Cleaning contractors in factories and warehouses can't find staff for night shifts. They need a driverless scrubber-dryer that washes hard floors, takes up its dirty water and goes back to its dock unattended. A specialist maker will sell 300 a year through dealers. Their technicians work with hand tools, so wear parts must change on site in minutes, and a dead machine must still roll when pushed.

It works indoors on wet, detergent-covered floors at 5 to 40 °C, among people on foot. It passes rack ends, rides goods lifts and crosses ramps between halls.

The dock exists. Its charger (51.2 V nominal, 30 A) touches two flat contacts on the machine's nose, 108 x 30 mm, centred 438 and 506 mm above the floor. A separate water post has its nozzle 354 mm high, 256 mm left of the machine's centre line seen from the front, and is reached in reverse. A floor gully takes the dirty water.

| Need | Target |
|---|---|
| Scrubbed path | 810 mm |
| Coverage, without overlap | at least 4,500 m²/h |
| Run time at a mean 1,400 W | 6.5 h |
| Clean water carried | 100 litres |
| Width, height, length at work | at most 1,100, 1,600, 1,500 mm |
| Turn round in an aisle of | 1,700 mm |
| Dry mass | at most 480 kg |
| Ramp, in transit | 1:10 |
| Person detection | PL d (ISO 13849-1); finds a person lying down, 200 mm high |
| Works cost | at most 18,000 euros, with low tooling cost |

---

**What the brief turns into**

- Coverage: 0.81 m at 1.8 m/s gives 5,250 m²/h, so I design for 1.8 m/s.
- Energy: 6.5 h x 1.4 kW = 9.1 kWh.
- Ramp: 415 kg dry plus 100 kg of water needs 5,050 N x 0.0995 = 503 N on 1:10, and about 76 N for rolling.
- Blocked suction hose: 0.2 bar of vacuum on the dirty-water tank, so its widest wall gets ribs.

**1. Two small discs, because one big one is too long**

One 810 mm disc would be 406 mm deeper than a pair of stock 404 mm discs. The machine would grow from 1,259 to 1,665 mm, past the limit. Two discs at 203 mm each side of centre span 810 mm. The price is a nominal 2 mm gap between them, which the bristles must close by splaying.

**2. Turning in the aisle without a steered wheel**

A steered drive wheel of 254 x 76 mm in the nose sweeps a 265 mm circle. To clear the discs, it would push the front guard about 115 mm forward, and the turning circle would reach 1,700 mm, the whole aisle. So two wheels amidships, 560 mm apart, both drive and steer. The guard's front corner lies 744 mm from the axle's middle, so the circle is 1,490 mm. A small castor carries the nose.

Two sprung castors carry the tail. Their preload gives 2 x 450 N x 0.29 m = 261 N m about the axle. At 5 N/mm they stay soft, so the drive wheels keep most of their load over a ramp's foot.

**3. Water above the battery**

With the clean tank behind the battery, its 440 mm depth would take the length to about 1,700 mm. So the battery lies on the floor plate and the tank stands over it on a four-post frame. The dirty-water tank wraps round the back, and its walls are the machine's skin there, which saves covers.

The pack is lithium iron phosphate: 51.2 V x 200 Ah = 10.2 kWh in 90 kg. Lead-acid at about 35 Wh/kg would weigh 290 kg and take the dry mass to 615 kg.

**4. Brushes that press but follow the floor**

The deck hangs on four parallel 160 mm links, so the discs stay level through 65 mm of lift. A rigid actuator would fight every bump. Its upper pin therefore rides in a 35 mm slot against a 16 N/mm spring. At 15 mm of press the spring gives 384 + 240 = 624 N, on top of the deck's weight of about 500 N.

**5. A squeegee that stays behind the brushes in a turn**

The bar is bowed to a 540 mm radius. The bow leads water to one suction port in the middle and keeps the ends forward, within the length. The blades' mean line lies 41 mm behind the swing pin, so drag makes them trail. The swing stops at 20 degrees, before the ends meet the wheels. The bar rides on two castors, and the actuator only lifts it.

**6. Force and torque, axis by axis**

| Axis | Needed | Available |
|---|---|---|
| Each drive wheel | 579 N x 0.127 m / 2 = 37 N m | 42 rated, 75 peak, through a 22:1 planetary gearbox |
| Each brush | 560 N x 0.153 m x friction 0.2 = 17 N m | 19 rated, 31 peak |
| Deck lift | 500 N up, 624 N down | 900 N |
| Squeegee lift | (160 + 150 N of springs) x 130/60 = 670 N | 950 N |

At the top of its float the deck spring reaches 944 N. The actuator's self-locking screw holds that; its motor doesn't drive it. Each brush then needs 22 N m, above its rating but below its peak. Friction is to be measured: above 0.22, the normal press must be cut. The gearboxes' own bearings carry wheels and brushes. Six M8 screws on a 134 mm circle hold each drive to its 8 mm rail: 75 N m loads each with 187 N.

**7. Seeing people, then touching them gently**

Four safety laser scanners watch front and rear. The front pair dips 5 degrees, so its plane falls below 200 mm from 1.1 m ahead of the guard. The slow-speed field reaches 1.5 m for that reason. Closer in, the machine creeps at 0.15 m/s, and guards that give up to 20 mm open safety switches after 2 mm. The side guards swing about their rear pegs, so a touch at or behind a peg trips nothing. So each side guard must also carry a safety edge, a rubber strip that switches when squeezed, from well ahead of its rear peg to its end. Still to be worked out are the edge's lead, since the guard lifts off for a brush change, and two more inputs at the safety controller, whose six contact pairs are taken.

The rear pair hangs on 30 degree brackets, because a level plane would run about 310 mm up, over a lying person. The dipped plane starts 298 mm up and drops the 98 mm to 200 within 0.17 m, about 10 mm behind the raised squeegee. Where the reversing field ends, 0.2 m behind the squeegee, it is 298 - 361 x 0.577 = 90 mm up, still clear of the floor. A safety controller cuts the drives without the computer.

**Making it at 300 a year**

- *Chassis, deck and guard frame:* S235 plate, mostly 8 mm, laser-cut, welded and powder-coated. Tabs in slots place the plates, which spares most welding fixtures.
- *Large covers:* 4 mm ABS, vacuum-formed on one-sided tools. This needs draft, rounded edges and a router trim. Injection moulds of this size would break the tooling aim.
- *Tanks:* 9 mm HDPE, rotationally moulded. They can stray by 1%, so their mounts float by 4 mm.
- *Links and squeegee plates:* stainless steel, laser-cut; the links get reamed bush seats.
- *Squeegee bar:* aluminium, rolled.
- *Sensor pods and camera cradles:* sintered PA12, without tools. The camera bezel is injection-moulded.
- *Bought:* wheel drives, brush motors, actuators, castors, battery, fan, pump, valves, scanners, drivers and computer.

**Cables and hoses**

Most power cables leave the foot of the electronics box; the drive wheels' go on through bushings in the floor plate. Free loops serve the moving deck. The fan's lead and those of cameras, top scanner and console leave at the top. A 38 mm hose rises from squeegee to tank, and the drain hose lies in a groove in the tank's side.

**Order of assembly**

1. Weld and coat the frames.
2. Fit the deck spring and squeegee linkage, then drives, rear castors, scanners and valves.
3. Bolt on the guard frame; hang the deck and side guards; add the squeegee.
4. Lower in the upper frame with the clean tank; slide in the battery; fit the dirty-water tank.
5. Fit fan, electronics and harnesses, then the covers and brushes.

**Service**

A side guard lifts off for a brush change. A 180 N magnet holds each 3 kg brush, which tilts off by hand. Two star knobs free the squeegee. A hand lever releases both wheel brakes. If the machine dies with its deck down, the brushes add about 1,124 N x 0.2 = 225 N to the push. With rolling that is about 300 N on the level, plus gearbox and squeegee drag, so the dead deck needs a hand lift. The battery needs the workshop, because the dirty-water tank comes off first. Brush and blade changes are to be timed, and the buyer must be asked whether the battery is a wear part too.

**Check against the brief**

- *Path:* 810 mm as asked, met if the 2 mm middle gap closes, which is to be tested. If not, the discs must be larger and staggered, since two of 404 mm span only 808 mm without a gap.
- *Coverage:* 5,250 m²/h against 4,500, met if the machine can stop from 1.8 m/s within its 2 m field on a wet floor. That is still to be calculated.
- *Run time:* missed once the pack ages: 90% of 10.2 kWh / 1.4 kW = 6.6 h when new, but 5.3 h at 80% capacity. It takes about 250 Ah, which adds some 22 kg, and 1.6 N m per drive wheel on the ramp. Room for it under the clean tank is still to be found. Whether work really averages 1,400 W is to be tested, since all motors at rating draw more.
- *Clean water:* nominally 101 litres to the brim, but to be tested, since a tank moulded 1% small holds only 98. Missed for automatic filling. The brim float stops at about 95 litres and the empty float trips with about 14 left, so the dock gives some 80 usable litres. At the pump's full 4 l/min that lasts 20 minutes. The tank must grow 100 mm taller: 0.54 x 0.42 x 0.1 m is 23 litres more. The frame, covers, console, cables and hoses above it must be redrawn to rise as much. The machine then stands 1,526 mm high and must be checked for tipping, and each drive wheel needs 1.6 N m more on the ramp.
- *Size:* met with the squeegee fully swung: 955 of 1,100 wide, 1,426 of 1,600 high, 1,312 of 1,500 long. The taller tank makes it 1,526 high, and safety edges 25 mm thick make it about 1,000 wide and 1,340 long.
- *Aisle:* the body needs 1,490 of 1,700 mm, but the turn is missed as set. The scanner field ends 705 + 200 = 905 mm ahead of the axle, past racks at 850 mm, and must be shortened to suit creep speed. The squeegee can't cover a turn on the spot, so the water is shut off first. In tight lane-end turns it may miss an edge by about 5 mm, to be tested.
- *Dry mass:* met by estimate, 415 of 480 kg, or about 440 with the larger pack and the taller tank.
- *Ramp:* peak torque suffices. With the larger pack and the taller clean tank full, 37 + 1.6 + 1.6 = 40.2 N m is within a tenth of the rating, so the motors' heat on a long ramp is to be tested. With both tanks full, about 49 N m exceeds the rating but not the peak. Wet grip is to be tested. Scrubbing uphill at full press with a full dirty-water tank may lift the nose. So the computer keeps the deck up on ramps, which go unscrubbed.
- *Person detection:* missed at the sides. A touch at or behind a side guard's rear peg trips nothing without the safety edges, and beside the tail the rear plane passes over a lying person, so in a turn only creep speed helps. The tail needs safety edges too, on its sides and behind the squeegee, low enough to meet a lying person and with safety inputs of their own. In reverse, to be tested on a lying dummy: the rear plane is below 200 mm from about 10 mm behind the raised squeegee to the end of its field, 0.2 m behind it. Nearer than that, creep speed remains the only help, since no guard covers the tail. Ahead, to be tested: within 1.1 m a lying person can be below the front plane, and only creep speed and the guards protect them. PL d isn't shown: the chain from scanner to contactor must be calculated to ISO 13849-1.
- *Works cost:* not costed; parts, labour and tools must be priced before release. Formed covers, tabbed plates and the tank that doubles as skin serve it.
- *Dock:* pads and water inlet match its heights and offset. The gully's place must be asked, and reversing onto the 28 mm funnel tested.
- *Site:* heat in the electronics box at 40 °C is to be calculated, and lift sills tried with the small castors.

The model that follows has neither the taller clean tank, the safety edges, the larger pack, the shorter turning field nor the deck's hand lift yet. All hold up its release.

design.py (build123d, millimetres) builds the pieces and their assembly, and ends with product, the parts list, where each made piece names the folder of its shop programs. Its other words: bodies: what moves as one, the first standing still; joins: how the copies of a body hold; joints: a tree, each at 0 in the pose drawn; stops: copies that meet at the end of a range; loops: pins that close a linkage; followers: pushed along until they touch; rolls: how it runs on the floor; springs: their two ends; cables: drawn only; order: each copy with the way it comes from, and how far; show: about six seconds of the product at work; along: threaded on before the wire is fixed; carries: the load of its use; yearly: how many are made in a year; spec: the ratings, loads, sizes and flows of such a product; drives: what moves each axis; tools: tool points with their payload; harnesses: wires and cables with their ends, holds and runs, cut to length. Part 1 of 6:

FILE: design.py
"""Autonomous scrubber-dryer with an 810 mm path. x to the right, y to the rear, z up."""
import functools
import math

from build123d import *


# ---------------------------------------------------------------- skin: corners of the right half
WALL = 4  # thermoformed covers
SKIN = 2  # cheeks, trims, brow and bezels, bonded on
BOND = 0.15  # glue line; the thin skins bend to their panel while it cures
SEAM = 3
EDGE_R, TRIM_R = 8, 4  # formed edges; routed corners
HEM_Z, BELT_Z, SHOULDER_Z, TOP_Z = 235, 377, 1156, 1392
HEM_X, BELT_X, SHOULDER_X = 404, 450, 364
NOSE_Y, BROW_Y = -644, -544
WAIST_X, WAIST_Z, BROW_X = 71, 531, 211  # the centre V
CHEEK_IN, CHEEK_OUT, CHEEK_TOP = (169, NOSE_Y, 406), (420, -481, 386), (291, -508, 1111)
CHEEK_BLEND = ((200, 300), (1200, 20))  # heights and radii of the cone between centre and cheek
HATCH_TOP, HATCH_LOW, HATCH_CHIN = (112, NOSE_Y, 373), (89, NOSE_Y, 257), (72, -630, HEM_Z)
JAW_X = 209
RETURN_HEM, RETURN_LOW, RETURN_TOP = (HEM_X, -450, HEM_Z), (BELT_X, -460, BELT_Z), (SHOULDER_X, -468, SHOULDER_Z)  # the flank's front crease
FLANK_EDGE = [(355, SHOULDER_Z), (327, 1133), (415, 628), (382, 594), (420, 386)]  # x, z
BELT_SEAM_Y, TOP_SEAM_Y = -18, 62  # rear seam of flank and cap; upright on the cap
TRIM_LOW_Z = 843
WINDOW = [(148, 353), (354, 340), (298, 276), (131, 276)]  # x, z
WINDOW_R, WINDOW_LIP = 15, 9  # the front panel shows as a recessed lip inside the bezel
WINDOW_BEZEL = [(124, 373), (386, 359), (312, 259), (250, 259), (210, 240), (101, 262)]
LONG_STRIP = [(85, 590), (187, 1046), (197, 1046), (169, 918), (174, 911), (104, 600)]
SHORT_STRIP = [(75, 498), (87, 508), (153, 425), (132, 425)]
LONG_LIGHT, SHORT_LIGHT = ((97, 615), (188, 1026)), ((124, 450), (88, 495))  # first and last LED behind each strip
LIGHT_SLOT, LENS_T = 6, 3
CAP_PEAK, CAP_CORNER, CAP_RIDGE = (206, -632, 1275), (348, -468, 1246), (106, -62, TOP_Z)
CAP_REAR_TOP, CAP_REAR_SIDE = (290, TOP_SEAM_Y, 1378), (322, TOP_SEAM_Y, 1347)
CAP_CREASE_FRONT, CAP_CREASE_REAR = (359, -460, 1199), (352, TOP_SEAM_Y, 1260)
SLOT_X, SLOT_TOP_X, SLOT_Z, BAND_Z = 186, 156, 1230, 1200
TAIL_Y, TAIL_END_Y, TAIL_END_X = 265, 490, 190  # the flank's end, and the tapered tail behind it
COVER_LOW_Z, TANK_TOP_Z, TANK_WALL, TANK_R = 205, 1090, 9, 14
GROOVE_Y, GROOVE_R, GROOVE_DEPTH, GROOVE_END_Z = 146, 27, 22, 322  # holds the drain hose
CONSOLE_HIP = (371, 275, 1138)
CONSOLE_GAP = 8  # over the recovery tank, whose moulded height strays by up to 1%
CONSOLE_NECK, CONSOLE_TIP, CONSOLE_BROW, CONSOLE_CROWN = (0, 195, 1264), (0, 258, 1308), (0, 234, 1353), (0, 170, 1376)
ACCENT = [(250, 1308), (232, 1342), (198, 1342), (220, 1307), (228, 1292)]  # y, z
GUARD_X, GUARD_Y, GUARD_NOSE_X, GUARD_CORNER_Y, GUARD_SEAM_Y, GUARD_HEEL_Y, GUARD_END_Y = 475, -670, 238, -446, -400, 97, 150
GUARD_LOW_Z, GUARD_CREASE_Z, GUARD_TOP_Z, GUARD_RISE = 40, 122, 165, 34
GUARD_LEAN, GUARD_BEVEL, GUARD_LEDGE, GUARD_CORNER_R = 4, 22, 44, 45  # the lean is draft
NOTCH_X, NOTCH_OUT_X, NOTCH_Z, NOTCH_DEPTH = 87, 147, 87, 38
BEZEL_TOP, BEZEL_LIP, BEZEL_FOOT, BEZEL_ROOT_X = (120, -560, SHOULDER_Z), (67, -616, 1045), (78, 1011), 130
CAMERA_Z, CAMERA_SIZE, SURROUND, BEZEL_WALL = 1121, (104, 24, 22), (122, 36, 1.2), 3
POD_AT, POD_TURN, POD_SIZE, POD_BLEND, SONAR_SIZE = (212, -633, 434), 15, (72, 42), 6, (62, 34, 5)
FLANK_SONAR = (-356, 430)  # y, z
PAD_SIZE, PAD_ZS, PAD_STUD_X, PAD_RIM, INSULATOR_T = (108, 30, 4), (438, 506), 30, 2, 2
HATCH_MAGNET, MAGNET_DISC, HATCH_CORNERS = (12, 4), (27, 1.5), [(72, 276), (89, 356)]  # the chin panel is a hatch on four magnets
BEACON_Y = 10

# ---------------------------------------------------------------- chassis and running gear
PLATE = 8
FLOOR_Z = 372
FLOOR_TOP = FLOOR_Z + PLATE
RAIL_X, FORK_X = 222, 25  # inner faces of the wheel rails, and of nose rails and actuator lugs
CROSS_Y, REAR_CROSS_Y = -140, 167
NOSE_RAIL_Z = 292
TAB_L, TAB_H, TAB_PLAY = 30, 6, 0.4  # tabs in slots place the plates of a weldment
WHEEL_RAIL_TABS, NOSE_RAIL_TABS, CROSS_TABS, SPLASH_TABS = (-90, 290), (-490, -200), (-150, 150), (110, 330)
KEY_HOLE = 14  # lets a straight driver and its screw through
WHEEL_D, WHEEL_W, WHEEL_X, AXLE_Y = 254, 76, 280, 35
AXLE_Z = WHEEL_D / 2
DRIVE_PILOT, DRIVE_PCD, DRIVE_FLANGE, DRIVE_FACE, DRIVE_LEAD_X = 112, 134, 10, 67, 85
WHEEL_PCD, WHEEL_PILOT, WHEEL_DISC = 78, 50, 10
CASTOR_X, CASTOR_Y, CASTOR_H, CASTOR_HOLES, CASTOR_D, CASTOR_TRAIL = 146, 290, 140, (80, 60), 75, 35
POST_Y, NOSE_CASTOR_H, NOSE_WHEEL_D, NOSE_TRAIL = -555, 126, 80, 26
CASTOR_TRAVEL, CASTOR_TUBE, CASTOR_GUIDE = 45, 54, 36  # the foot of an 8 degree ramp takes 40
CASTOR_SPRING = (4.75, 44, 17, 235, 145)  # wire, outside diameter, coils, free and fitted length: 5 N/mm, 450 N at ride height
# Their preload holds the body level with a full recovery tank, on an 8 degree ramp or with the brushes pressed. They are long and soft, so that the wheels keep their grip.
SCANNER_X, SCANNER_Y, SCANNER_HOLES, SCANNER_SOCKETS = 235, -502, 44, 22
SCANNER_DIP = 5  # the front scan plane falls under 200, the height of a lying person, 1.1 m ahead of the guard
REAR_SCANNER_DIP = 30  # the rear one does so 10 behind the raised squeegee
REAR_SCANNER_AT, SAFETY_AT, RELEASE_AT, FILL_VALVE_AT = (150, 445), (0, -478), (70, 330), (-256, 365)
SAFETY_SIZE, SAFETY_H = (190, 76), 36
ISOLATOR_AT, CHARGE_SOCKET_AT, SERVICE_HOLE, SERVICE_PITCH = (-74, -552), (74, -552), 50, 68  # behind the chin hatch
SPLASH_Y, SPLASH_Z, SILL_Z, SILL_T = -442, 273, 275, 3

# ---------------------------------------------------------------- guard frame and bumpers
# The guards hang on the chassis and keep their height. The deck rises inside them, and its plate stays 25 clear of shell and guards (ISO 13854, finger).
GUARD_PLATE_Z, GUARD_HANGER_W, GUARD_BOLT_PITCH = 144, 50, 26
GUARD_PLATE_TOP = GUARD_PLATE_Z + PLATE
GUARD_BRACKET_X, GUARD_BRACKET_W, GUARD_BRACKET_HOLES = 366, 60, (333, 36)  # its upright's inner face; x and pitch of its screws
# The front guard slides back, and each side guard swings in about its rear peg. A switch opens after 2; from the creep speed of 0.15 m/s the robot stops in 17.
BUMPER_TRAVEL, BUMPER_X, BUMPER_Y, BUMPER_Z, BUMPER_PITCH = 20, 185, -611, 103, 28
SIDE_PEG_YS, SIDE_SWITCH_Z, SIDE_TAIL = (-371, -5), 172, 22
GUARD_BAR, GUARD_BAR_Z, GUARD_BAR_LAP = (25, 5), 104, 15
SLIDE_BUSH, SLIDE_FLANGE = (10, 9.5), (30, 2)  # leaves 0.4 of play on a coated plate that is 0.9 over its size
GUIDE_SLOT, FREE_SLOT, SIDE_SLOT = 10.6, 18, 12  # only the two inner slots guide the front guard, so it skews freely under a push on a corner
BUMPER_SPRING, SPRING_PILOT = (1.6, 19.2, 9, 69, 48.3), (16, 14)  # 24 N each; it sits snugly on its pilot
BUMPER_ARCH, BUMPER_LEG = (56, 12), 12  # the guard's cleat slides through the lug

# ---------------------------------------------------------------- deck
DECK_Z, DECK_T, DECK_LIFT, DECK_DROP = 144, 8, 80, 15
# Once the brushes stand on the floor, the actuator lifts its upper pin in a slot, against a spring:
# 15 mm of it add 630 N to the deck's 500, and leave the deck free to sink 15 and rise 20.
DECK_FLOAT, DECK_PRESS, BRISTLE_WEAR = 35, 15, 10
DECK_SPRING = (5.5, 48, 7.5, 130, 106)  # 16 N/mm
SEAT_D, SEAT_ZS, SEAT_POCKET, SEAT_SPIGOT, GUIDE_L = 49, (-10, 30), (29, 22), (35, 5), 110  # the spring's seat, about the pin
SEAT_PILOT = (20, 29)  # the drill that opens its pocket, and the depth of the point
DECK_TOP = DECK_Z + DECK_T
BRUSH_X, BRUSH_Y, BRUSH_D, BRISTLE, BRUSH_TOP, BRUSH_PCD = 203, -360, 404, 40, 62, 96
BRUSH_BLOCK_D = 368  # passes between front guard and wheel, once a side guard is lifted off
BRUSH_MOTOR_D, BRUSH_MOTOR_H, BRUSH_MOTOR_PCD, BRUSH_PILOT = 120, 272, 142, 70
HUB_Z, HUB_H, HUB_SPIGOT, HUB_FLANGE, HUB_FLANGE_T, HUB_BOSS, SHAFT_D = 50, 70, 60, 118, 12, 50, 25
HUB_WASHER_T, MAGNET_SIZE, MAGNET_POT = 3, (50, 10), 1.5
HUB_TIP, HUB_LAND = 50, 2  # the spigot is a cone, which finds the brush and lets it tilt off
MAGNET_Z = HUB_Z - HUB_WASHER_T
KEY_W, KEY_H, KEY_L, KEYWAY_TO = 8, 7, 50, 15.8  # DIN 6885 key
LINK_L, LINK_W, LINK_Y, LINK_ZS = 160, 34, -95, (225, 305)
LINK_DROP = math.degrees(math.asin(DECK_LIFT / 2 / LINK_L))
DECK_PIN_Y = LINK_Y - LINK_L * math.cos(math.radians(LINK_DROP))
LINK_RELIEF_Y = -172  # the plate's rear edge is cut back under the lower links, which slope down past it when the deck is lifted
BUSH_D, PIVOT_D, PIVOT_L, END_PLAY, PIN_HOLE, PIN_D = 14, 12, 10, 0.5, 10, 9.9
PIN_GRIP, PIN_HEAD, PIN_TAIL, CLIP_GROOVE = 2 * (FORK_X + PLATE + END_PLAY) + 0.5, (16, 4), 5, (8, 1.1)  # DIN 6799 groove
SPACER_SIZE = (16, PIN_HOLE, 14.5)
LOW_LUG, TALL_LUG, PIN_SLOT = 30, 72, 10.4  # heights of the actuators' pins over their plates
DECK_EYE_Z, DECK_ROD_Z = FLOOR_TOP + TALL_LUG, DECK_TOP + LOW_LUG
BRIDGE_Z = DECK_EYE_Z + SEAT_ZS[1] + DECK_SPRING[4]
SKIRT_X, SKIRT_Y, SKIRT_L, SKIRT_H, SKIRT_SCREW_Z, SKIRT_PITCH = 411, -212, 230, 72, 58, 66
SKIRT_KNEE_Z, SKIRT_LEAN, SKIRT_LEGS, SKIRT_BOLT_X = 76, 35, (25, 95), 346  # the bracket's two legs lean in, so that they rise clear of the side guard
DECK_WHEEL, DECK_WHEEL_GAP, STEM_FLATS = (432, SKIRT_Y), 12, 13  # these wheels touch only on a step, or when the bristles are worn out
NOZZLE, TEE = (120, -310), (0, -200)

# ---------------------------------------------------------------- squeegee, drawn raised
SQUEEGEE_UP, SQUEEGEE_LIFT, BLADE_PRESS = 25, 60, 3  # pressed down so far, the blades trail by 14
# The actuator only lifts: its pin runs on in a slot of the cranks, and the squeegee rides on its castors, free to sink 15 and rise 25.
SQUEEGEE_SINK, CRANK_SLOT, CRANK_TIE_Y, CRANK_TIE = 15, 20, 56, (16, 2 * (FORK_X + PLATE + END_PLAY))
ARC_Y, ARC_R, ARC_HALF = -45, 540, 55  # the blades' drag acts 40 behind the swing pin, and swings them out over the brushes' track in a turn
BAR, BLADE_H, BLADE_T, STRAP_H, STRAP_T = 40, 80, 3, 30, 2
BAR_TOP = SQUEEGEE_UP + BLADE_H
YOKE_T = 8
YOKE_TOP = BAR_TOP + YOKE_T
HITCH_TOP = YOKE_TOP + YOKE_T
STRAP_ANGLES, KNOB_ANGLES, ROLLER_ANGLE = range(-50, 51, 20), (-46, -13, 13, 46), 53  # the rollers stand 11 outside the bar's ends
STRAP_HOLE, BLADE_HOLE = 6.6, 9
NOTCH_ANGLES = range(-50, 51, 10)
TRAIL_WHEEL, TRAIL_OFFSET = (185, 548), 16
SUCTION_D, SUCTION_BORE, SPIGOT_H = 38, 32, 50
SWING_Y, SWING, SWING_BLOCK = 375, 20, (30, 70, 46.5)  # beyond this swing the ends would meet the wheels
TILT_Y, TILT, TILT_BLOCK = 325, 2.5, (32, 40, 46.5)  # the swing block rocks between the carrier's cheeks, so that both ends follow the floor
SWING_PIN_D, SWING_PIN_L, SWING_SEAT, SWING_COLLAR = 20, 50, 23, 1.5
TILT_Z = HITCH_TOP + SWING_COLLAR + SWING_BLOCK[2] / 2
ARM_L, ARM_Y, ARM_ZS = 130, 200, (184, 240)
STUD_D, SHORT_STUD, LONG_STUD, FRAME_STUD, HITCH_STUD = 16, 32, 72, (62, 255), (62, 395)
PULL_SPRING = (2.5, 20, 33, 114)  # 2 N/mm: the pair centres the swing with 9 N m a radian, and adds 50 N to the squeegee's weight
CRANK_Z = FLOOR_Z - TALL_LUG
LIFTER_EYE_Y = 48
CHEEK_X = TILT_BLOCK[0] / 2

# ---------------------------------------------------------------- upper frame, tanks and electrics
TUBE, TUBE_WALL, TUBE_R, FRAME_X, FRAME_YS, FOOT_PITCH = 30, 3, 4, 300, (-275, 110), 70
SHEET = 5
RIVET_HOLE, RIVET_HEAD = 9, 1.5  # M6 rivet nut
PRESS_NUTS = {4: (5.5, 7, 3.2), 5: (6.5, 8, 4)}  # hole, across flats, height
SHELF_Z, ROOF_Z = 670, 1145
ROOF_TOP = ROOF_Z + SHEET
BATTERY_SIZE, BATTERY_Y, BATTERY_HOLES = (500, 400, 270), -55, (526, 240)
CLEAN_SIZE, CLEAN_Y, CLEAN_R, CLEAN_HOLES = (560, 440, 466), -58, 26, (400, 300)
CLEAN_TOP = SHELF_Z + CLEAN_SIZE[2]
# A rotomoulded tank strays by up to 1%. The solution tank stands on four pegs in radial slots, under foam pads; the recovery tank's screws have wide holes,
# and shoulder washers whose sleeves bear on the inserts.
TANK_FLOAT, PEG_SLOT, TANK_PAD, TANK_PAD_YS, TANK_WASHER = 4, 13.5, (300, 50, 12), (-200, 100), (30, 4)
OUTLET_AT, LOW_FLOAT_AT, FILL_AT = (-190, 712), (-100, 740), (20, 1085)  # y, z on the solution tank's right side; the fill is on its left
FILLER_AT, BALL_FLOAT_AT, HIGH_FLOAT_AT = (205, -70), (-205, 222), (60, 215)  # x, y on the tanks' tops
VENT_AT, BRIM_FLOAT_AT = (-228, -220), (120, 40)
FLOAT_L, LONG_FLOAT_L, BALL_SEAT = 62, 160, 95  # the recovery tank's switch trips 65, and its ball shuts 40, under the inlet's lip
RECESS_X, RECESS_Y = 322, 172
RIB_PITCH, RIB_R, RIB_DEPTH = 135, 26, 36  # brace the recovery tank's widest wall against the vacuum
DIRTY_HOLES = [(-270, 215), (270, 215), (-130, 370), (130, 370)]
NECK_Y, NECK_Z = 284, 1120  # the roof steps up behind the console, which stiffens it round the mouth
MOUTH_Y, MOUTH_D, MOUTH_XS, MOUTH_R, LID_LAP = 380, 134, (268, 114), 28, 15  # the mouth spans the tail, so that an arm reaches the float and a hose both wings
INLET_Z, DRAIN_Z, BASKET_KEY, BASKET_H, FLOAT_THREAD, DRAIN_CUFF = 1035, 400, 8, 230, (40, 14), (31, 16)
DRAIN_AT, DUMP_AT, DUMP_D = (385, GROOVE_Y), (-330, 255), 40  # both outlets lie in the recovery tank's floor
INSERT_D, INSERT_L, CORE_PIN_R, TANK_LID_T, GASKET_T, BASKET_RIM = 12, 17, 5, 8, 6, (142, 4)
BITE = 0.08  # the knurl of a tank insert is 0.4 over its hole and melts in
PUMP_AT, VALVE_AT, STRAINER_AT = (375, -190), (122, -283), (305, 305)
MUFFLER_AT, OVERFLOW_AT, EXHAUST_AT = (-365, -125), (-365, -210), (-316, -150)
FAN_AT, FAN_HOLES = (BALL_FLOAT_AT[0], -60), (166, 4, 65)  # pitch circle, number, and angle of the first
BOX_X, BOX_ZS, BOX_DEPTH, BOX_T, LID_T = 322, (670, 1095), 135, 3, 2
LANE_Y = -325  # the cables leave the box in this plane
LOW_LANES = {"rear": (-284, 6), "left scanner": (-250, 6), "left brush": (-BRUSH_X, 8), "battery": (-152, 20), "dock": (-122, 11),
             "left drive": (-DRIVE_LEAD_X, 11), "right drive": (DRIVE_LEAD_X, 11), "deck lift": (130, 6), "squeegee lift": (148, 6),
             "right brush": (BRUSH_X, 8), "right scanner": (250, 6), "front": (110, 6), "side": (284, 6), "safety": (50, 10), "pack": (-180, 5), "encoders": (-55, 7)}  # x and diameter
TOP_LANES = {"top scanner": (-255, 6), "upper camera": (-225, 4), "lower camera": (-195, 4), "screen": (-160, 5), "fan": (-20, 8), "key": (40, 4), "top": (200, 8)}
UNITS = {"computer": (-192, 985, 160, 90), "power": (0, 985, 160, 90), "converter": (0, 902, 110, 52), "traction": (0, 818, 206, 84),
         "left brush": (-BRUSH_X, 818, 60, 84), "right brush": (BRUSH_X, 818, 60, 84)}  # x, z, width and height in the box
UNIT_DEPTH, EAR, STANDOFF_HOLE = 50, 7, 4.2
BOX_VENT, BOX_VENT_D, BOX_VENT_SCREWS, BOX_GASKET_T = (900, 60), 70, 96, 4  # height and depth in both side walls
BOARD_AT, BOARD_SIZE, BOARD_HOLES, BOARD_T, BOARD_LIFT, FEED_AT = (200, 965), (170, 130), (160, 120), 1.6, 12, (-76, -22)
LIGHT_BOARD_W, LIGHT_BOARD_ENDS = 10, (20, 6)
HANGER_Y, HANGER_DROP, MOUNT_H, SONAR_STEM = -395, 48, 5, 34
LINER_X, LINER_YS, LINER_Z, THUMB_AT = 190, (-532, -400), 1234, (102, -570)
TOP_SCANNER_Y, SCANNER_PLUG_Z = -475, 30
BRACKET_X, STOP_X, KEY_SWITCH_AT, ENABLE_AT, FILLER_D = 130, 285, (-255, 45), (268, 45), 40

BODY_CENTRE = (0, -150, 700)
FAR = 2000
UP = (Align.CENTER, Align.CENTER, Align.MIN)
X, Y, Z = Vector(1, 0, 0), Vector(0, 1, 0), Vector(0, 0, 1)
SIDES = (-1, 1)


# ================================================================ helpers
def facet(a, b, c, inside=BODY_CENTRE):
    """The plane through three corners, facing out of the robot."""
    a = Vector(a)
    normal = (Vector(b) - a).cross(Vector(c) - a)
    return facing(a, normal if normal.dot(a - Vector(inside)) > 0 else -normal)


def facing(origin, normal):
    """A plane whose x runs level."""
    level = Z.cross(Vector(normal).normalized())
    return Plane(origin, x_dir=level if level.length > 1e-6 else X, z_dir=normal)


def aim(origin, normal=Z):
    return facing(origin, normal).location


def along(a, b, way, inside=BODY_CENTRE):
    """The facet through two corners that runs along a direction."""
    return facet(a, b, Vector(a) + Vector(way), inside)


def twin(plane):
    """The same facet on the left."""
    return facing((-plane.origin.X, plane.origin.Y, plane.origin.Z), (-plane.z_dir.X, plane.z_dir.Y, plane.z_dir.Z))


def both(*planes):
    return [side for plane in planes for side in (twin(plane), plane)]


def on_facet(plane, x=None, y=None, z=None):
    """The point of a facet of which two coordinates are given."""
    known = Vector(x or 0, y or 0, z or 0)
    way = Vector(x is None, y is None, z is None)
    return known + way * ((plane.origin - known).dot(plane.z_dir) / way.dot(plane.z_dir))


def seen_on(plane, points):
    return [tuple(plane.to_local_coords(Vector(p)))[:2] for p in points]


def whole(half):
    """A symmetric outline from its right half."""
    return [*half, *((-x, v) for x, v in reversed(half) if x)]


def paired(*points):
    return [(s * x, *rest) for x, *rest in points for s in SIDES]


def ring(pcd, count, start=0, centre=(0, 0)):
    turns = [math.radians(start + 360 * k / count) for k in range(count)]
    return [(centre[0] + pcd / 2 * math.cos(a), centre[1] + pcd / 2 * math.sin(a)) for a in turns]


def corners(size, centre=(0, 0)):
    return [(centre[0] + i * size[0] / 2, centre[1] + j * size[1] / 2) for i, j in ((-1, -1), (1, -1), (1, 1), (-1, 1))]


def outline_of(points, radius=0):
    """A sketch from its corners, rounded."""
    turn = sum(a[0] * b[1] - b[0] * a[1] for a, b in zip(points, [*points[1:], points[0]]))
    with BuildSketch() as sketch:
        Polygon(*(points if turn > 0 else points[::-1]), align=None)
        if radius:
            fillet(sketch.vertices(), radius)
    return sketch.sketch


def holes(d, points):
    with BuildSketch() as sketch:
        with Locations(*points):
            Circle(d / 2)
    return sketch.sketch


def slots(width, *ends):
    """Round-ended slots, each between two centres."""
    with BuildSketch() as sketch:
        for a, b in ends:
            SlotCenterPoint((Vector(a) + Vector(b)) / 2, b, width)
    return sketch.sketch


def tabbed(outline, edge, centres):
    """An outline with tabs on its level edge at this height."""
    with BuildSketch() as sketch:
        add(outline)
        with Locations(*((u, edge) for u in centres)):
            Rectangle(TAB_L, 2 * TAB_H)
    return sketch.sketch


def tab_slots(size, points):
    with BuildSketch() as sketch:
        with Locations(*points):
            Rectangle(size[0] + TAB_PLAY, size[1] + TAB_PLAY)
    return sketch.sketch


def block(x0, x1, y0, y1, z0, z1):
    return Solid.make_box(x1 - x0, y1 - y0, z1 - z0, Plane((x0, y0, z0)))


def rod(d, start, way, length):
    return Solid.make_cylinder(d / 2, length, facing(start, way))


def bores(d, points, z0=-FAR, z1=FAR):
    return [rod(d, (*p, z0), Z, z1 - z0) for p in points]


def plate(thickness, outline, *cutouts):
    """A flat piece: its outline less holes and windows."""
    with BuildPart() as part:
        with BuildSketch():
            add(outline)
            for cutout in cutouts:
                add(cutout, mode=Mode.SUBTRACT)
        extrude(amount=thickness)
    return part.part


def turned(profile):
    """A round piece from its (radius, z) corners."""
    with BuildPart() as part:
        with BuildSketch(Plane.XZ):
            add(outline_of(profile))
        revolve(axis=Axis.Z)
    return part.part


def stepped(z, *steps, bore=0):
    """A round piece from z upward, by (diameter, length) steps."""
    profile = [(bore / 2, z)]
    for d, length in steps:
        profile += [(d / 2, z), (d / 2, z + length)]
        z += length
    return turned([*profile, (bore / 2, z)])


def coil(wire, outer, coils, free, fitted):
    return stepped(0, (outer, fitted), bore=outer - 2 * wire)


def blind_hole(drill, depth, thread=0, tapped=0):
    """The cutter of a drilled hole up the z axis, to the drill's point, with its tapped length."""
    mouth = [(thread / 2, -1), (thread / 2, tapped), (drill / 2, tapped)] if thread else [(drill / 2, -1)]
    return turned([(0, -1), *mouth, (drill / 2, depth - 0.3 * drill), (0, depth)])


def flange(a, b, thickness, *legs):
    """Bends and legs (angle, straight length) that go on from the edge a-b of a flat, to its right; the inside radius is 1.5 thicknesses."""
    a, b, up, solids = Vector(a), Vector(b), Z, []
    edge = (b - a).normalized()
    for angle, length in legs:
        hinge = Axis(a + up * thickness * (2.5 if angle > 0 else -1.5), -edge if angle > 0 else edge)
        solids.append(Solid.revolve(Face(Wire.make_polygon([a, b, b + up * thickness, a + up * thickness])), abs(angle), hinge))
        spin = Axis((0, 0, 0), hinge.direction)
        a, b = (hinge.position + (p - hinge.position).rotate(spin, abs(angle)) for p in (a, b))
        up = up.rotate(spin, abs(angle))
        run = edge.cross(up) * length
        solids.append(Solid.extrude(Face(Wire.make_polygon([a, b, b + up * thickness, a + up * thickness])), run))
        a, b = a + run, b + run
    return solids


def faceted(stock, planes, inset=0):
    """A block cut back to its facets, inset from them."""
    with BuildPart() as body:
        add(stock)
        for plane in planes:
            split(bisect_by=plane.offset(-inset), keep=Keep.BOTTOM)
    return body.part


def beyond(stock, planes, inset=0):
    """What lies outside all of these facets: the cutter of a scoop."""
    return faceted(stock, [-plane.offset(-inset) for plane in planes])


def twisted_cut(first, second, way, inset, run=(-0.5, 1.4)):
    """All that lies beyond the ruled face between two edges."""
    way, sections = Vector(way).normalized(), []
    for t in run:
        a, b = (Vector(p) + (Vector(q) - Vector(p)) * t for p, q in (first, second))
        a, b = a + (a - b) * 0.3 - way * inset, b + (b - a) * 0.6 - way * inset
        sections.append(Wire.make_polygon([a, b, b + way * 300, a + way * 300]))
    return Solid.make_loft(sections, ruled=True)


@functools.cache
def grown(core, inset, radius=EDGE_R):
    """A skin body, inset from the outside: its sharp core with all edges rounded."""
    with BuildPart() as body:
        add(core())
        offset(amount=radius - inset, kind=Kind.ARC)
    return body.part.transform_geometry(Matrix()) if core is visor_core else body.part  # its twisted corners become splines


def panel(seat, core, outer, wall, outline, depth=FAR):
    """A formed panel on its main facet: what a routed outline cuts from one layer of a skin body."""
    with BuildPart() as part:
        extrude(Pos(0, 0, -depth) * outline, amount=depth + 20, dir=Z)
        add(seat.location.inverse() * grown(core, outer), mode=Mode.INTERSECT)
        add(seat.location.inverse() * grown(core, outer + wall), mode=Mode.SUBTRACT)
        add(part.solids().sort_by(Axis.Z)[-1], mode=Mode.REPLACE)
    return part.part


def other_hand(piece):
    with BuildPart() as part:
        add(mirror(piece, Plane.YZ, mode=Mode.PRIVATE))
    return part.part


# ================================================================ skin
CENTRE_FACE = along((0, NOSE_Y, WAIST_Z), (0, BROW_Y, SHOULDER_Z), X)
DOCK_FACE = facing((0, NOSE_Y, 0), -Y)
CHEEK_FACE = facet(CHEEK_IN, CHEEK_OUT, CHEEK_TOP)
SHOULDER_FACE = along(CHEEK_OUT, CHEEK_TOP, X + Y)
FASCIA_TOP, FASCIA_LOW = (HATCH_TOP[0] + 8, NOSE_Y, BELT_Z), (HATCH_LOW[0] + 5, NOSE_Y, HATCH_LOW[2])
UNDER_CHEEK_FACE = facet(CHEEK_IN, CHEEK_OUT, FASCIA_TOP)
WINDOW_FACE = along(FASCIA_TOP, FASCIA_LOW, (1, 0.6, 0))
CHIN_FACE = along(HATCH_LOW, HATCH_CHIN, X)
JAW_FACE = facet(FASCIA_LOW, HATCH_CHIN, on_facet(WINDOW_FACE, x=JAW_X, z=HEM_Z))
SIDE_FACE = along(RETURN_LOW, RETURN_TOP, Y)
UNDER_SIDE_FACE = along(RETURN_LOW, RETURN_HEM, Y)
RETURN_FACE = along(RETURN_LOW, RETURN_TOP, X + Y)
UNDER_RETURN_FACE = facet(RETURN_LOW, on_facet(RETURN_FACE, x=CHEEK_OUT[0], z=CHEEK_OUT[2] - 4), RETURN_HEM)
VISOR_FACE = along((0, *CAP_PEAK[1:]), (0, BROW_Y, SHOULDER_Z), X)
VISOR_FOOT = (BROW_X + 12, BROW_Y, SHOULDER_Z)
CAP_LOW_FACE = along((SHOULDER_X, 0, SHOULDER_Z), CAP_CREASE_REAR, Y)
CAP_SIDE_FACE = facet(CAP_CREASE_FRONT, CAP_CREASE_REAR, CAP_REAR_SIDE)
CAP_BEVEL_FACE = facet(Vector(CAP_CORNER) - X * 8, CAP_REAR_TOP, CAP_REAR_SIDE)
CAP_SLOPE_FACE = along(CAP_PEAK, CAP_RIDGE, X)
CAP_TOP_FACE = Plane.XY.offset(TOP_Z)
CONSOLE_TAPER = Vector(-0.05, 1, 0)  # draft
CONSOLE_CORNER = (CONSOLE_HIP[0], TOP_SEAM_Y, CONSOLE_HIP[2])
CONSOLE_SIDE_FACE = along(CONSOLE_CORNER, CAP_REAR_SIDE, CONSOLE_TAPER)
DESK_FACE = along((Vector(0, *CONSOLE_HIP[1:]) + Vector(CONSOLE_NECK)) / 2, CONSOLE_NECK, X)
SOFFIT_FACE = along((Vector(CONSOLE_NECK) + Vector(CONSOLE_TIP)) / 2, CONSOLE_TIP, X, CONSOLE_CROWN)
TAIL_FACE = along((0, TAIL_END_Y, BELT_Z), (0, TAIL_END_Y - 14, TANK_TOP_Z), X)
OVERLAY = -SKIN - BOND


@functools.cache
def nose_core(inset=EDGE_R):
    """The nose: centre face and cheeks with a conical blend, cut back by the small facets and scooped for the windows."""
    centre, cheek = CENTRE_FACE.offset(-inset), CHEEK_FACE.offset(-inset)
    scoop = beyond(block(10, 600, -800, 0, 0, WAIST_Z), [UNDER_CHEEK_FACE, WINDOW_FACE], inset)
    with BuildPart() as nose:
        for z, radius in CHEEK_BLEND:
            half = [(on_facet(cheek, y=y, z=z).X, y) for y in (on_facet(centre, x=0, z=z).Y, GUARD_SEAM_Y)]
            with BuildSketch(Plane.XY.offset(z)) as section:
                Polygon(*whole(half), align=None)
                fillet(section.vertices().group_by(Axis.Y)[0], radius - inset)
        loft(ruled=True)
        for plane in (DOCK_FACE, CHIN_FACE, *both(SHOULDER_FACE, JAW_FACE, UNDER_RETURN_FACE.offset(-WALL - 1))):
            split(bisect_by=plane.offset(-inset), keep=Keep.BOTTOM)
        add([scoop, scoop.mirror(Plane.YZ)], mode=Mode.SUBTRACT)
    return nose.part


def on_nose(points):
    """Points of the nose's surface from their x and z."""
    return [grown(nose_core, 0).find_intersection_points(Axis((x, -FAR, z), Y))[0][0] for x, z in points]


def crease_x(z):
    """x of the crease between cheek and shoulder."""
    return CHEEK_OUT[0] + (CHEEK_TOP[0] - CHEEK_OUT[0]) * (z - CHEEK_OUT[2]) / (CHEEK_TOP[2] - CHEEK_OUT[2])


POD_FACE = facing(POD_AT, (-Y).rotate(Axis.Z, POD_TURN))
POD_HOLE = (POD_AT[0] - 6, POD_AT[2])
PAD_STUDS = [(x, z) for z in PAD_ZS for x in (-PAD_STUD_X, PAD_STUD_X)]
HATCH_MAGNETS = whole(HATCH_CORNERS)


def front_outline():
    hatch_way = offset(outline_of(HATCH_MAGNETS), HATCH_MAGNET[0] / 2 + 0.5)  # its corners locate the hatch by the magnets
    with BuildSketch() as sketch:
        add(outline_of(whole([(385, HEM_Z), (432, BELT_Z), (412, 640), (352, SHOULDER_Z)])))
        for s in SIDES:
            add(outline_of([(s * x, z) for x, z in WINDOW], WINDOW_R), mode=Mode.SUBTRACT)
            for (x0, z0), (x1, z1) in (LONG_LIGHT, SHORT_LIGHT):
                with Locations((s * (x0 + x1) / 2, (z0 + z1) / 2)):
                    SlotCenterToCenter(math.hypot(x1 - x0, z1 - z0) + 4, LIGHT_SLOT, math.degrees(math.atan2(z1 - z0, s * (x1 - x0))), mode=Mode.SUBTRACT)
        add(outline_of(whole([(66, 1026), (106, 1136)]), 8), mode=Mode.SUBTRACT)  # behind the cameras
        add(holes(30, paired(POD_HOLE)), mode=Mode.SUBTRACT)
        add(holes(7, PAD_STUDS), mode=Mode.SUBTRACT)
        add(hatch_way, mode=Mode.SUBTRACT)
    return sketch.sketch


def make_front_panel():
    return panel(DOCK_FACE, nose_core, 0, WALL, front_outline())


def cheek_outline():
    inner = [(WAIST_X, WAIST_Z), (85, 587), (106, 599), (176, 912), (171, 919), (200, 1049), (188, 1049), (BROW_X, SHOULDER_Z)]
    outer = [(224, SHOULDER_Z), (CHEEK_TOP[0] - 2, CHEEK_TOP[2]), (crease_x(TRIM_LOW_Z) - 2, TRIM_LOW_Z - 1), (384, TRIM_LOW_Z - 15),
             (408, 630), (377, 596), (CHEEK_OUT[0] - 7, CHEEK_OUT[2] + 3), (CHEEK_IN[0] + 2, CHEEK_IN[2])]
    with BuildSketch() as sketch:
        add(outline_of(seen_on(CHEEK_FACE, on_nose(inner + outer)), 2.5))
        add(holes(30, seen_on(CHEEK_FACE, on_nose([POD_HOLE]))), mode=Mode.SUBTRACT)
    return sketch.sketch


@functools.cache
def make_right_cheek():
    return panel(CHEEK_FACE, nose_core, OVERLAY, SKIN, cheek_outline())


def make_left_cheek():
    return other_hand(make_right_cheek())


def trim_outline():
    points = [(227, SHOULDER_Z), (CHEEK_TOP[0], CHEEK_TOP[2] + 1), (crease_x(TRIM_LOW_Z), TRIM_LOW_Z + 1), (384, TRIM_LOW_Z - 13), (350, SHOULDER_Z)]
    return outline_of(seen_on(SHOULDER_FACE, on_nose(points)), 2.5)


@functools.cache
def make_right_trim():
    return panel(SHOULDER_FACE, nose_core, OVERLAY, SKIN, trim_outline())


def make_left_trim():
    return other_hand(make_right_trim())


def hatch_outline():
    return outline_of(whole([(HATCH_CHIN[0] - 2, HEM_Z), (HATCH_LOW[0], HATCH_LOW[2] + 2), HATCH_TOP[::2]]), TRIM_R)


def make_chin_panel():
    return panel(DOCK_FACE, nose_core, OVERLAY, SKIN, hatch_outline())


def flat_on(face, points):
    """An outline on a flat facet, from the x and z of its corners."""
    return seen_on(face, [on_facet(face, x=x, z=z) for x, z in points])


def either_side(face, thickness):
    """Places of a flat piece on a facet and, turned over, on its twin."""
    return [twin(face).offset(BOND + thickness).location * Rot(0, 180, 0), face.offset(BOND).location]


def make_window_bezel():
    return plate(SKIN, outline_of(flat_on(WINDOW_FACE, WINDOW_BEZEL), 2), offset(outline_of(flat_on(WINDOW_FACE, WINDOW), WINDOW_R), WINDOW_LIP))


def make_long_lens():
    return plate(LENS_T, outline_of(flat_on(CENTRE_FACE, LONG_STRIP), 1))


def make_short_lens():
    return plate(LENS_T, outline_of(SHORT_STRIP, 1))


def make_accent_lens():
    return plate(LENS_T, outline_of(seen_on(CONSOLE_SIDE_FACE, [on_facet(CONSOLE_SIDE_FACE, y=y, z=z) for y, z in ACCENT]), 2))


def make_lower_pad():
    with BuildPart() as pad:
        with BuildSketch():
            SlotOverall(*PAD_SIZE[:2])
        extrude(amount=PAD_SIZE[2])
    return pad.part


def make_pad_insulator():
    """Keeps a pad's heat and voltage off the panel, and shows as a rim round it."""
    with BuildPart() as insulator:
        with BuildSketch():
            SlotOverall(*(v + 2 * PAD_RIM for v in PAD_SIZE[:2]))
        extrude(amount=INSULATOR_T)
        with Locations(*paired((PAD_STUD_X, 0))):
            Hole(3.5)
    return insulator.part


PAD_LINES = [((s * 32, -PAD_SIZE[1] / 2), (s * 39, PAD_SIZE[1] / 2)) for s in SIDES]


def make_upper_pad():
    with BuildPart() as pad:
        add(make_lower_pad())
        with BuildSketch(Plane.XY.offset(PAD_SIZE[2])):
            for (x0, y0), (x1, y1) in PAD_LINES:
                add(outline_of([(x0 - 0.15, y0), (x0 + 0.15, y0), (x1 + 0.15, y1), (x1 - 0.15, y1)]))
        extrude(amount=-0.3, mode=Mode.SUBTRACT)
    return pad.part


BEZEL_HEEL = on_facet(CENTRE_FACE, x=BEZEL_FOOT[0], z=BEZEL_FOOT[1])
BEZEL_INSIDE = (0, -570, 1080)
BEZEL_FRONT, BEZEL_UNDER = along(BEZEL_TOP, BEZEL_LIP, X, BEZEL_INSIDE), along(BEZEL_LIP, BEZEL_HEEL, X, BEZEL_INSIDE)
CAMERA_FACES = [facing(on_facet(BEZEL_FRONT, x=0, z=CAMERA_Z), BEZEL_FRONT.z_dir),
                facing(on_facet(BEZEL_UNDER, x=0, z=(BEZEL_LIP[2] + BEZEL_FOOT[1]) / 2 + 1), -BEZEL_FRONT.y_dir)]
BEZEL_SEAT = CAMERA_FACES[0].location
BEZEL_RIM = Plane(BEZEL_SEAT.inverse() * CENTRE_FACE.offset(BOND).location)
CAMERA_SEATS = [Plane(BEZEL_SEAT.inverse() * face.location) for face in CAMERA_FACES]
CAMERA_WINDOW = (CAMERA_SIZE[0] + 2 * BOND, CAMERA_SIZE[1] + 2 * BOND)
CAMERA_SCREWS, CAMERA_BACK = paired((22.5, 0)), -CAMERA_SIZE[2] - 1


def bezel_body(inset=0):
    cheek = facet(BEZEL_LIP, BEZEL_HEEL, on_facet(CENTRE_FACE, x=BEZEL_ROOT_X, z=SHOULDER_Z), BEZEL_INSIDE)
    faces = [BEZEL_FRONT, BEZEL_UNDER, Plane.XY.offset(SHOULDER_Z), *both(cheek)]
    with BuildPart() as body:
        add(BEZEL_SEAT.inverse() * faceted(block(-200, 200, -700, -500, 900, 1200), faces, inset))
        if not inset:
            fillet(body.edges(), 2)
        split(bisect_by=BEZEL_RIM)
        split(bisect_by=facing(CAMERA_FACES[0].to_local_coords(BEZEL_HEEL) + Y * 0.35, Y))  # a land for the gate
    return body.part


def make_camera_bezel():
    with BuildPart() as bezel:
        add(bezel_body())
        with BuildSketch():
            SlotOverall(*SURROUND[:2])
        extrude(amount=SURROUND[2])
        for seat in CAMERA_SEATS:
            with BuildSketch(seat):
                SlotOverall(*CAMERA_WINDOW)
            extrude(amount=2 * BEZEL_WALL, both=True, mode=Mode.SUBTRACT)
        add(bezel_body(BEZEL_WALL), mode=Mode.SUBTRACT)
    return bezel.part


def cradle(camera, wall):
    """A cup that a camera is screwed into; its rim is bonded to the inside of the bezel, round the window"""
    with BuildPart() as cup:
        with BuildSketch(Plane.XY.offset(CAMERA_BACK - BEZEL_WALL)):
            SlotOverall(*(v + 2 * BEZEL_WALL for v in CAMERA_WINDOW))
        extrude(amount=40)
        with BuildSketch(Plane.XY.offset(CAMERA_BACK)):
            SlotOverall(*CAMERA_WINDOW)
        extrude(amount=40, mode=Mode.SUBTRACT)
        split(bisect_by=Plane(camera.location.inverse() * wall.offset(-BEZEL_WALL - BOND).location), keep=Keep.BOTTOM)
        add([*bores(3.4, CAMERA_SCREWS), *bores(18, [(0, 0)])], mode=Mode.SUBTRACT)
    return cup.part


def make_upper_cradle():
    return cradle(CAMERA_FACES[0], BEZEL_FRONT)


def make_lower_cradle():
    return cradle(CAMERA_FACES[1], BEZEL_UNDER)


def pod_cone(margin=0):
    with BuildPart() as cone:
        for depth, flare in ((0, (0, 0)), (60, (26, 16))):
            with BuildSketch(Plane.XY.offset(-depth)):
                SlotOverall(POD_SIZE[0] + flare[0] + 2 * margin, POD_SIZE[1] + flare[1] + 2 * margin)
        loft(ruled=True)
    return cone.part


@functools.cache
def make_right_pod():
    """Its foot blends into the cheek, and ends in an edge 0.8 thick."""
    with BuildPart() as pod:
        add(pod_cone())
        fillet(pod.faces().sort_by(Axis.Z)[-1].edges(), 2)
        add(POD_FACE.location.inverse() * grown(nose_core, OVERLAY - BOND - 0.8) & block(-80, 80, -60, 60, -100, 20))
        fillet(pod.edges(Select.NEW), POD_BLEND)
        add(pod_cone(POD_BLEND - 2), mode=Mode.INTERSECT)
        add(POD_FACE.location.inverse() * grown(nose_core, OVERLAY - BOND), mode=Mode.SUBTRACT)
        with BuildSketch():
            SlotOverall(SONAR_SIZE[0] + 0.2, SONAR_SIZE[1] + 0.2)
        extrude(amount=1 - SONAR_SIZE[2], mode=Mode.SUBTRACT)
        Hole(8)
    return pod.part


def make_left_pod():
    return other_hand(make_right_pod())


def flank_core(inset=EDGE_R):
    return faceted(block(200, FAR, -FAR, TOP_SEAM_Y + 20, HEM_Z - 30, SHOULDER_Z + 30), [SIDE_FACE, UNDER_SIDE_FACE, RETURN_FACE, UNDER_RETURN_FACE], inset)


FLANK_SONAR_FACE = facing(on_facet(SIDE_FACE, y=FLANK_SONAR[0], z=FLANK_SONAR[1]), SIDE_FACE.z_dir)

def flank_outline():
    points = [*(on_facet(RETURN_FACE, x=x, z=z) for x, z in FLANK_EDGE), on_facet(UNDER_RETURN_FACE, x=367, z=HEM_Z + 1), Vector(RETURN_HEM) + Z,
              (HEM_X, BELT_SEAM_Y - 14, HEM_Z + 1), (SHOULDER_X, TOP_SEAM_Y, SHOULDER_Z)]
    with BuildSketch() as sketch:
        add(outline_of(seen_on(SIDE_FACE, points), TRIM_R))
        add(holes(16, seen_on(SIDE_FACE, [FLANK_SONAR_FACE.origin])), mode=Mode.SUBTRACT)
    return sketch.sketch


@functools.cache
def make_right_flank():
    return panel(SIDE_FACE, flank_core, 0, WALL, flank_outline())


def make_left_flank():
    return other_hand(make_right_flank())


def wheel_cover(side):
    """Carries the flank's lower facet on under the recovery tank. It parts from the tank at the belt line."""
    face, top = both(UNDER_SIDE_FACE)[side > 0], BELT_Z + 3
    groove = [(GROOVE_Y + s * GROOVE_R, z) for s in SIDES for z in (GROOVE_END_Z, top)[::s]] * (side > 0)
    edge = [(BELT_SEAM_Y + SEAM, top), *groove, (TAIL_Y, top), (TAIL_Y - 55, COVER_LOW_Z), (BELT_SEAM_Y + SEAM + 4, COVER_LOW_Z)]
    return plate(WALL, outline_of(seen_on(face, [on_facet(face, y=y, z=z) for y, z in edge]), TRIM_R))


def make_left_wheel_cover():
    return wheel_cover(-1)


def make_right_wheel_cover():
    return wheel_cover(1)


def cap_core():
    planes = [CAP_SLOPE_FACE, CAP_TOP_FACE, *both(CAP_LOW_FACE, CAP_SIDE_FACE, CAP_BEVEL_FACE)]
    roof = twisted_cut((CAP_PEAK, CAP_RIDGE), (CAP_CORNER, CAP_REAR_TOP), (0.22, -0.22, 1), EDGE_R)
    with BuildPart() as cap:
        add(faceted(block(-FAR, FAR, CAP_PEAK[1] - 10, TOP_SEAM_Y + 10, SHOULDER_Z - 30, FAR), planes, EDGE_R))
        add([roof, roof.mirror(Plane.YZ)], mode=Mode.SUBTRACT)
    return cap.part


CAP_EAVE = whole([(SHOULDER_X + 6, CAP_CORNER[1]), CAP_CORNER[:2], CAP_PEAK[:2]])  # the cap and its visor part here
EAVE_R, LAMP_D = 11, 8
PANEL_HOLE = 22.3  # IEC 60947-5-1 mounting hole


def cap_outline():
    with BuildSketch() as plan:
        add(outline_of([*CAP_EAVE, (CAP_EAVE[-1][0], TOP_SEAM_Y), (CAP_EAVE[0][0], TOP_SEAM_Y)]))
        fillet(plan.vertices().filter_by(lambda v: abs(v.X) < CAP_CORNER[0] + 1), EAVE_R)
        add(holes(PANEL_HOLE, [(0, BEACON_Y)]), mode=Mode.SUBTRACT)
    return plan.sketch


def make_cap():
    return panel(CAP_TOP_FACE, cap_core, 0, WALL, cap_outline(), TOP_Z - SHOULDER_Z - SEAM)


def visor_core(inset=EDGE_R):
    corner = twisted_cut((CAP_PEAK, VISOR_FOOT), (CAP_CORNER, RETURN_TOP), (0.6, -0.75, -0.25), inset, (-1.2, 2))
    with BuildPart() as visor:
        add(VISOR_FACE.location * block(-372, 372, -205, 10, -135, -inset))
        add([corner, corner.mirror(Plane.YZ)], mode=Mode.SUBTRACT)
    return visor.solids().sort_by(SortBy.VOLUME)[-1]


def visor_outline(low_z=SHOULDER_Z + 1, drop=12):
    """The visor, or the brow over it: from low_z to just under the cap, notched for the scanner's slot."""
    def between(top, foot, z):
        return Vector(top) + (Vector(foot) - Vector(top)) * ((z - top[2]) / (foot[2] - top[2]))

    half = [on_facet(VISOR_FACE, x=SLOT_TOP_X, z=SLOT_Z), *(on_facet(VISOR_FACE, x=SLOT_X, z=z) for z in sorted({BAND_Z, low_z}, reverse=True)),
            between(CAP_PEAK, VISOR_FOOT, low_z), between(CAP_CORNER, RETURN_TOP, low_z) - (X + Y * 0.7) * 9,
            between(CAP_CORNER, RETURN_TOP, CAP_CORNER[2] - drop) - (X + Y) * 9, between(CAP_PEAK, VISOR_FOOT, CAP_PEAK[2] - drop + 1)]
    return outline_of(whole(seen_on(VISOR_FACE, half)), 5.5)


def brow_outline():
    return visor_outline(BAND_Z, 7.5)


VISOR_WALL = 3


def make_visor():
    return panel(VISOR_FACE, visor_core, -OVERLAY, VISOR_WALL, visor_outline())


def make_brow():
    return panel(VISOR_FACE, visor_core, 0, SKIN, brow_outline())


def console_core():
    hip = (0, *CONSOLE_HIP[1:])
    planes = [along((0, TOP_SEAM_Y, TOP_Z - 5), CONSOLE_CROWN, X), along(CONSOLE_CROWN, CONSOLE_BROW, X), along(hip, (0, hip[1] - 8, TANK_TOP_Z), X),
              *both(CONSOLE_SIDE_FACE, along(CAP_REAR_SIDE, CAP_REAR_TOP, CONSOLE_TAPER),
                    along(CONSOLE_CORNER, (CONSOLE_HIP[0] - 7, TOP_SEAM_Y, TANK_TOP_Z), CONSOLE_TAPER)), along(CONSOLE_BROW, CONSOLE_TIP, X)]
    with BuildPart() as scoop:
        add(beyond(block(-FAR, FAR, 0, FAR, 0, FAR), [DESK_FACE, SOFFIT_FACE], EDGE_R))
        fillet(scoop.edges().filter_by(Axis.X).sort_by(Axis.Y)[0], EDGE_R + WALL)
    with BuildPart() as console:
        add(faceted(block(-FAR, FAR, TOP_SEAM_Y - 30, FAR, TANK_TOP_Z - 10, FAR), planes, EDGE_R))
        add(scoop.part, mode=Mode.SUBTRACT)
    return console.part


DESK_SCREWS = [(s * BRACKET_X, v) for s in SIDES for v in (-20, 20)]
SCREEN_AT, SCREEN_HOLES = (0, -8), paired((70, -8))
DESK_VENTS = [(170 + 14 * i, 14 * j - 10) for i in range(6) for j in range(5)]  # let out the cooling air of the suction fan's motor
DESK_HOLES = [(5.5, DESK_SCREWS), (PANEL_HOLE, paired((STOP_X, -10))), (30, [SCREEN_AT]), (4.5, SCREEN_HOLES),
              (FILLER_D, [(-FILLER_AT[0], 20)]), (PANEL_HOLE, [KEY_SWITCH_AT, ENABLE_AT]), (8, DESK_VENTS)]
ACCENT_FACES = both(facing(on_facet(CONSOLE_SIDE_FACE, y=224, z=1324), CONSOLE_SIDE_FACE.z_dir))


def make_console():
    with BuildPart() as console:
        add(grown(console_core, 0))
        add(block(-FAR, FAR, TOP_SEAM_Y + SEAM, FAR, TANK_TOP_Z + CONSOLE_GAP, FAR), mode=Mode.INTERSECT)
        add(grown(console_core, WALL), mode=Mode.SUBTRACT)
        for d, points in DESK_HOLES:
            add([DESK_FACE.location * bore for bore in bores(d, points, -WALL - 1, 1)], mode=Mode.SUBTRACT)
        add([rod(LAMP_D, face.offset(1).origin, -face.z_dir, WALL + 2) for face in ACCENT_FACES], mode=Mode.SUBTRACT)
    return console.part


GUARD_CENTRE = (0, -300, 60)
GUARD_PLAN = [(0, GUARD_Y), (GUARD_NOSE_X, GUARD_Y), (GUARD_X, GUARD_CORNER_Y), (GUARD_X, GUARD_SEAM_Y)]


def guard_faces(a, b):
    """Wall and bevel of the guard over one side of its plan."""
    way = (Vector(b) - Vector(a)).normalized()
    foot, inward = Vector(*a, GUARD_LOW_Z), Z.cross(way)
    crease = foot + inward * GUARD_LEAN + Z * (GUARD_CREASE_Z - GUARD_LOW_Z)
    top = foot + inward * GUARD_BEVEL + Z * (GUARD_TOP_Z - GUARD_LOW_Z)
    return along(foot, crease, way, GUARD_CENTRE), along(crease, top, way, GUARD_CENTRE)


GUARD_FRONT, GUARD_CORNER, GUARD_SIDE = (guard_faces(a, b) for a, b in zip(GUARD_PLAN, GUARD_PLAN[1:]))


def front_guard_core():
    foot = on_facet(GUARD_FRONT[0], x=NOTCH_X, z=NOTCH_Z)
    top = Vector(NOTCH_X - 6, GUARD_Y + NOTCH_DEPTH, GUARD_TOP_Z)
    ramp = facet(foot, top, on_facet(GUARD_FRONT[0], x=NOTCH_OUT_X, z=GUARD_CREASE_Z), (400, 0, 0))
    with BuildPart() as guard:
        for k, mode in enumerate((Mode.ADD, Mode.INTERSECT)):
            band = faceted(block(-FAR, FAR, -FAR, GUARD_SEAM_Y + 40, GUARD_LOW_Z - 30, GUARD_TOP_Z + 4), [GUARD_FRONT[k], *both(GUARD_CORNER[k], GUARD_SIDE[k])], EDGE_R)
            uprights = [e for e in band.edges() if abs(e.tangent_at().Z) > 0.5 and e.center().Y < GUARD_SEAM_Y]
            add(band.solid().fillet(GUARD_CORNER_R - EDGE_R - 6 * k, uprights), mode=mode)
        add(beyond(block(-200, 200, -FAR, -500, 0, 300), [along(foot, top, X, GUARD_CENTRE), *both(ramp)], EDGE_R), mode=Mode.SUBTRACT)
    return guard.part


GUARD_SEAT = Plane.XY.offset(GUARD_TOP_Z)


def make_front_guard():
    with BuildPart() as guard:
        add(block(-FAR, FAR, -FAR, GUARD_SEAM_Y - BUMPER_TRAVEL, GUARD_LOW_Z - GUARD_TOP_Z, 0))
        add(GUARD_SEAT.location.inverse() * grown(front_guard_core, 0), mode=Mode.INTERSECT)
        add(GUARD_SEAT.location.inverse() * grown(front_guard_core, WALL), mode=Mode.SUBTRACT)
    return guard.part


def side_guard_core():
    rise = Vector(0, GUARD_END_Y - GUARD_SEAM_Y, GUARD_RISE)
    crease, top = (GUARD_X - GUARD_LEAN, GUARD_SEAM_Y, GUARD_CREASE_Z), Vector(GUARD_X - GUARD_BEVEL, GUARD_SEAM_Y, GUARD_TOP_Z)
    planes = [GUARD_SIDE[0], along(crease, top, rise, GUARD_CENTRE), along(top, top + (-30, 0, 1), rise, GUARD_CENTRE)]
    return faceted(block(GUARD_X - 90, FAR, GUARD_SEAM_Y - 10, GUARD_END_Y + 10, GUARD_LOW_Z - 15, FAR), planes, EDGE_R)


SIDE_GUARD_EDGE = seen_on(GUARD_SIDE[0], [(GUARD_X, y, z) for y, z in (
    (GUARD_HEEL_Y, GUARD_LOW_Z), (GUARD_END_Y, 150), (GUARD_END_Y, 230), (GUARD_SEAM_Y + SEAM, 230), (GUARD_SEAM_Y + SEAM, GUARD_LOW_Z))])


@functools.cache
def make_right_guard():
    return panel(GUARD_SIDE[0], side_guard_core, 0, WALL, outline_of(SIDE_GUARD_EDGE), GUARD_LEDGE)


def make_left_guard():
    return other_hand(make_right_guard())


# ---------------------------------------------------------------- cleats, bonded inside the covers on a jig
CLEAT_W, CLEAT_T, CLEAT_LEG, CLEAT_REACH, CLEAT_TOE, GUARD_CLEAT_W, GUARD_REACH = 30, 3, 28, 28, 9, 50, 53


def cleat_place(face, z, up, x=None, y=None, reach=CLEAT_REACH):
    """A cleat's place: its screw stands `reach` inside the cover's wall, and its x points at the wall."""
    out = Vector(face.z_dir.X, face.z_dir.Y, 0).normalized()
    return Plane(on_facet(face.offset(-WALL - BOND), x=x, y=y, z=z) - out * reach, x_dir=out, z_dir=up).location


def cleat(place, *walls, width=CLEAT_W, tail=0):
    """A strip with a press nut's hole in its foot, bent to follow the inner faces of these walls in turn. A tail is bent the other way from its toe."""
    faces = [-Plane.XY, *(Plane(place.inverse() * wall.offset(-BOND).location) for wall in walls)]
    knees = [Plane.XZ.intersect(a.intersect(b)) for a, b in zip(faces, faces[1:])]
    angles = [a.z_dir.get_angle(b.z_dir) for a, b in zip(faces, faces[1:])]
    setbacks = [2.5 * CLEAT_T * math.tan(math.radians(angle / 2)) for angle in angles]
    legs = [(knees[k + 1] - knees[k]).length - setbacks[k] - setbacks[k + 1] for k in range(len(knees) - 1)]
    heel, half = knees[0].X - setbacks[0], width / 2
    toe = [(-CLEAT_TOE, half), (-CLEAT_TOE, -half)] if tail else [(-2, half), (-CLEAT_TOE, half - 7), (-CLEAT_TOE, 7 - half), (-2, -half)]
    with BuildPart() as part:
        add(plate(CLEAT_T, outline_of([(heel, -half), (heel, half), *toe]), holes(PRESS_NUTS[5][0], [(0, 0)])))
        add(flange((heel, -half), (heel, half), CLEAT_T, *zip(angles, [*legs, CLEAT_LEG])))
        if tail:
            add(flange(*toe, CLEAT_T, (-90, tail)))
    return part.part


FLANK_TOP_CLEATS = [cleat_place(face, ROOF_Z, -Z, y=y) for face in both(SIDE_FACE) for y in (-420, -20)]
FLANK_LOW_CLEATS = [cleat_place(face, FLOOR_TOP, Z, y=y, reach=62) for face in both(SIDE_FACE) for y in (-405, -48)]  # their screws stand inside the hem
WHEEL_COVER_CLEATS = [cleat_place(face, FLOOR_Z, -Z, y=y, reach=70) for face in both(UNDER_SIDE_FACE) for y in (48, 195)]
NOSE_TOP_CLEATS = [cleat_place(CENTRE_FACE, ROOF_Z, -Z, x=s * 160) for s in SIDES]
NOSE_LOW_CLEATS = [cleat_place(DOCK_FACE, FLOOR_TOP, Z, x=s * 85, reach=36) for s in SIDES]
FRONT_GUARD_CLEATS = [cleat_place(face, GUARD_PLATE_Z, -Z, x=x, reach=GUARD_REACH) for x, face in zip((-BUMPER_X, BUMPER_X, -400, 400), both(GUARD_FRONT[0], GUARD_CORNER[0]))]
SIDE_GUARD_CLEATS = [cleat_place(face, GUARD_PLATE_TOP + SLIDE_FLANGE[1] + CLEAT_T, -Z, y=y, reach=GUARD_REACH) for face in both(GUARD_SIDE[0]) for y in SIDE_PEG_YS]
CAP_REAR_CLEATS = [cleat_place(face, ROOF_TOP, Z, y=30) for face in both(CAP_LOW_FACE)]  # a screw's head under each is a peg in the top plate
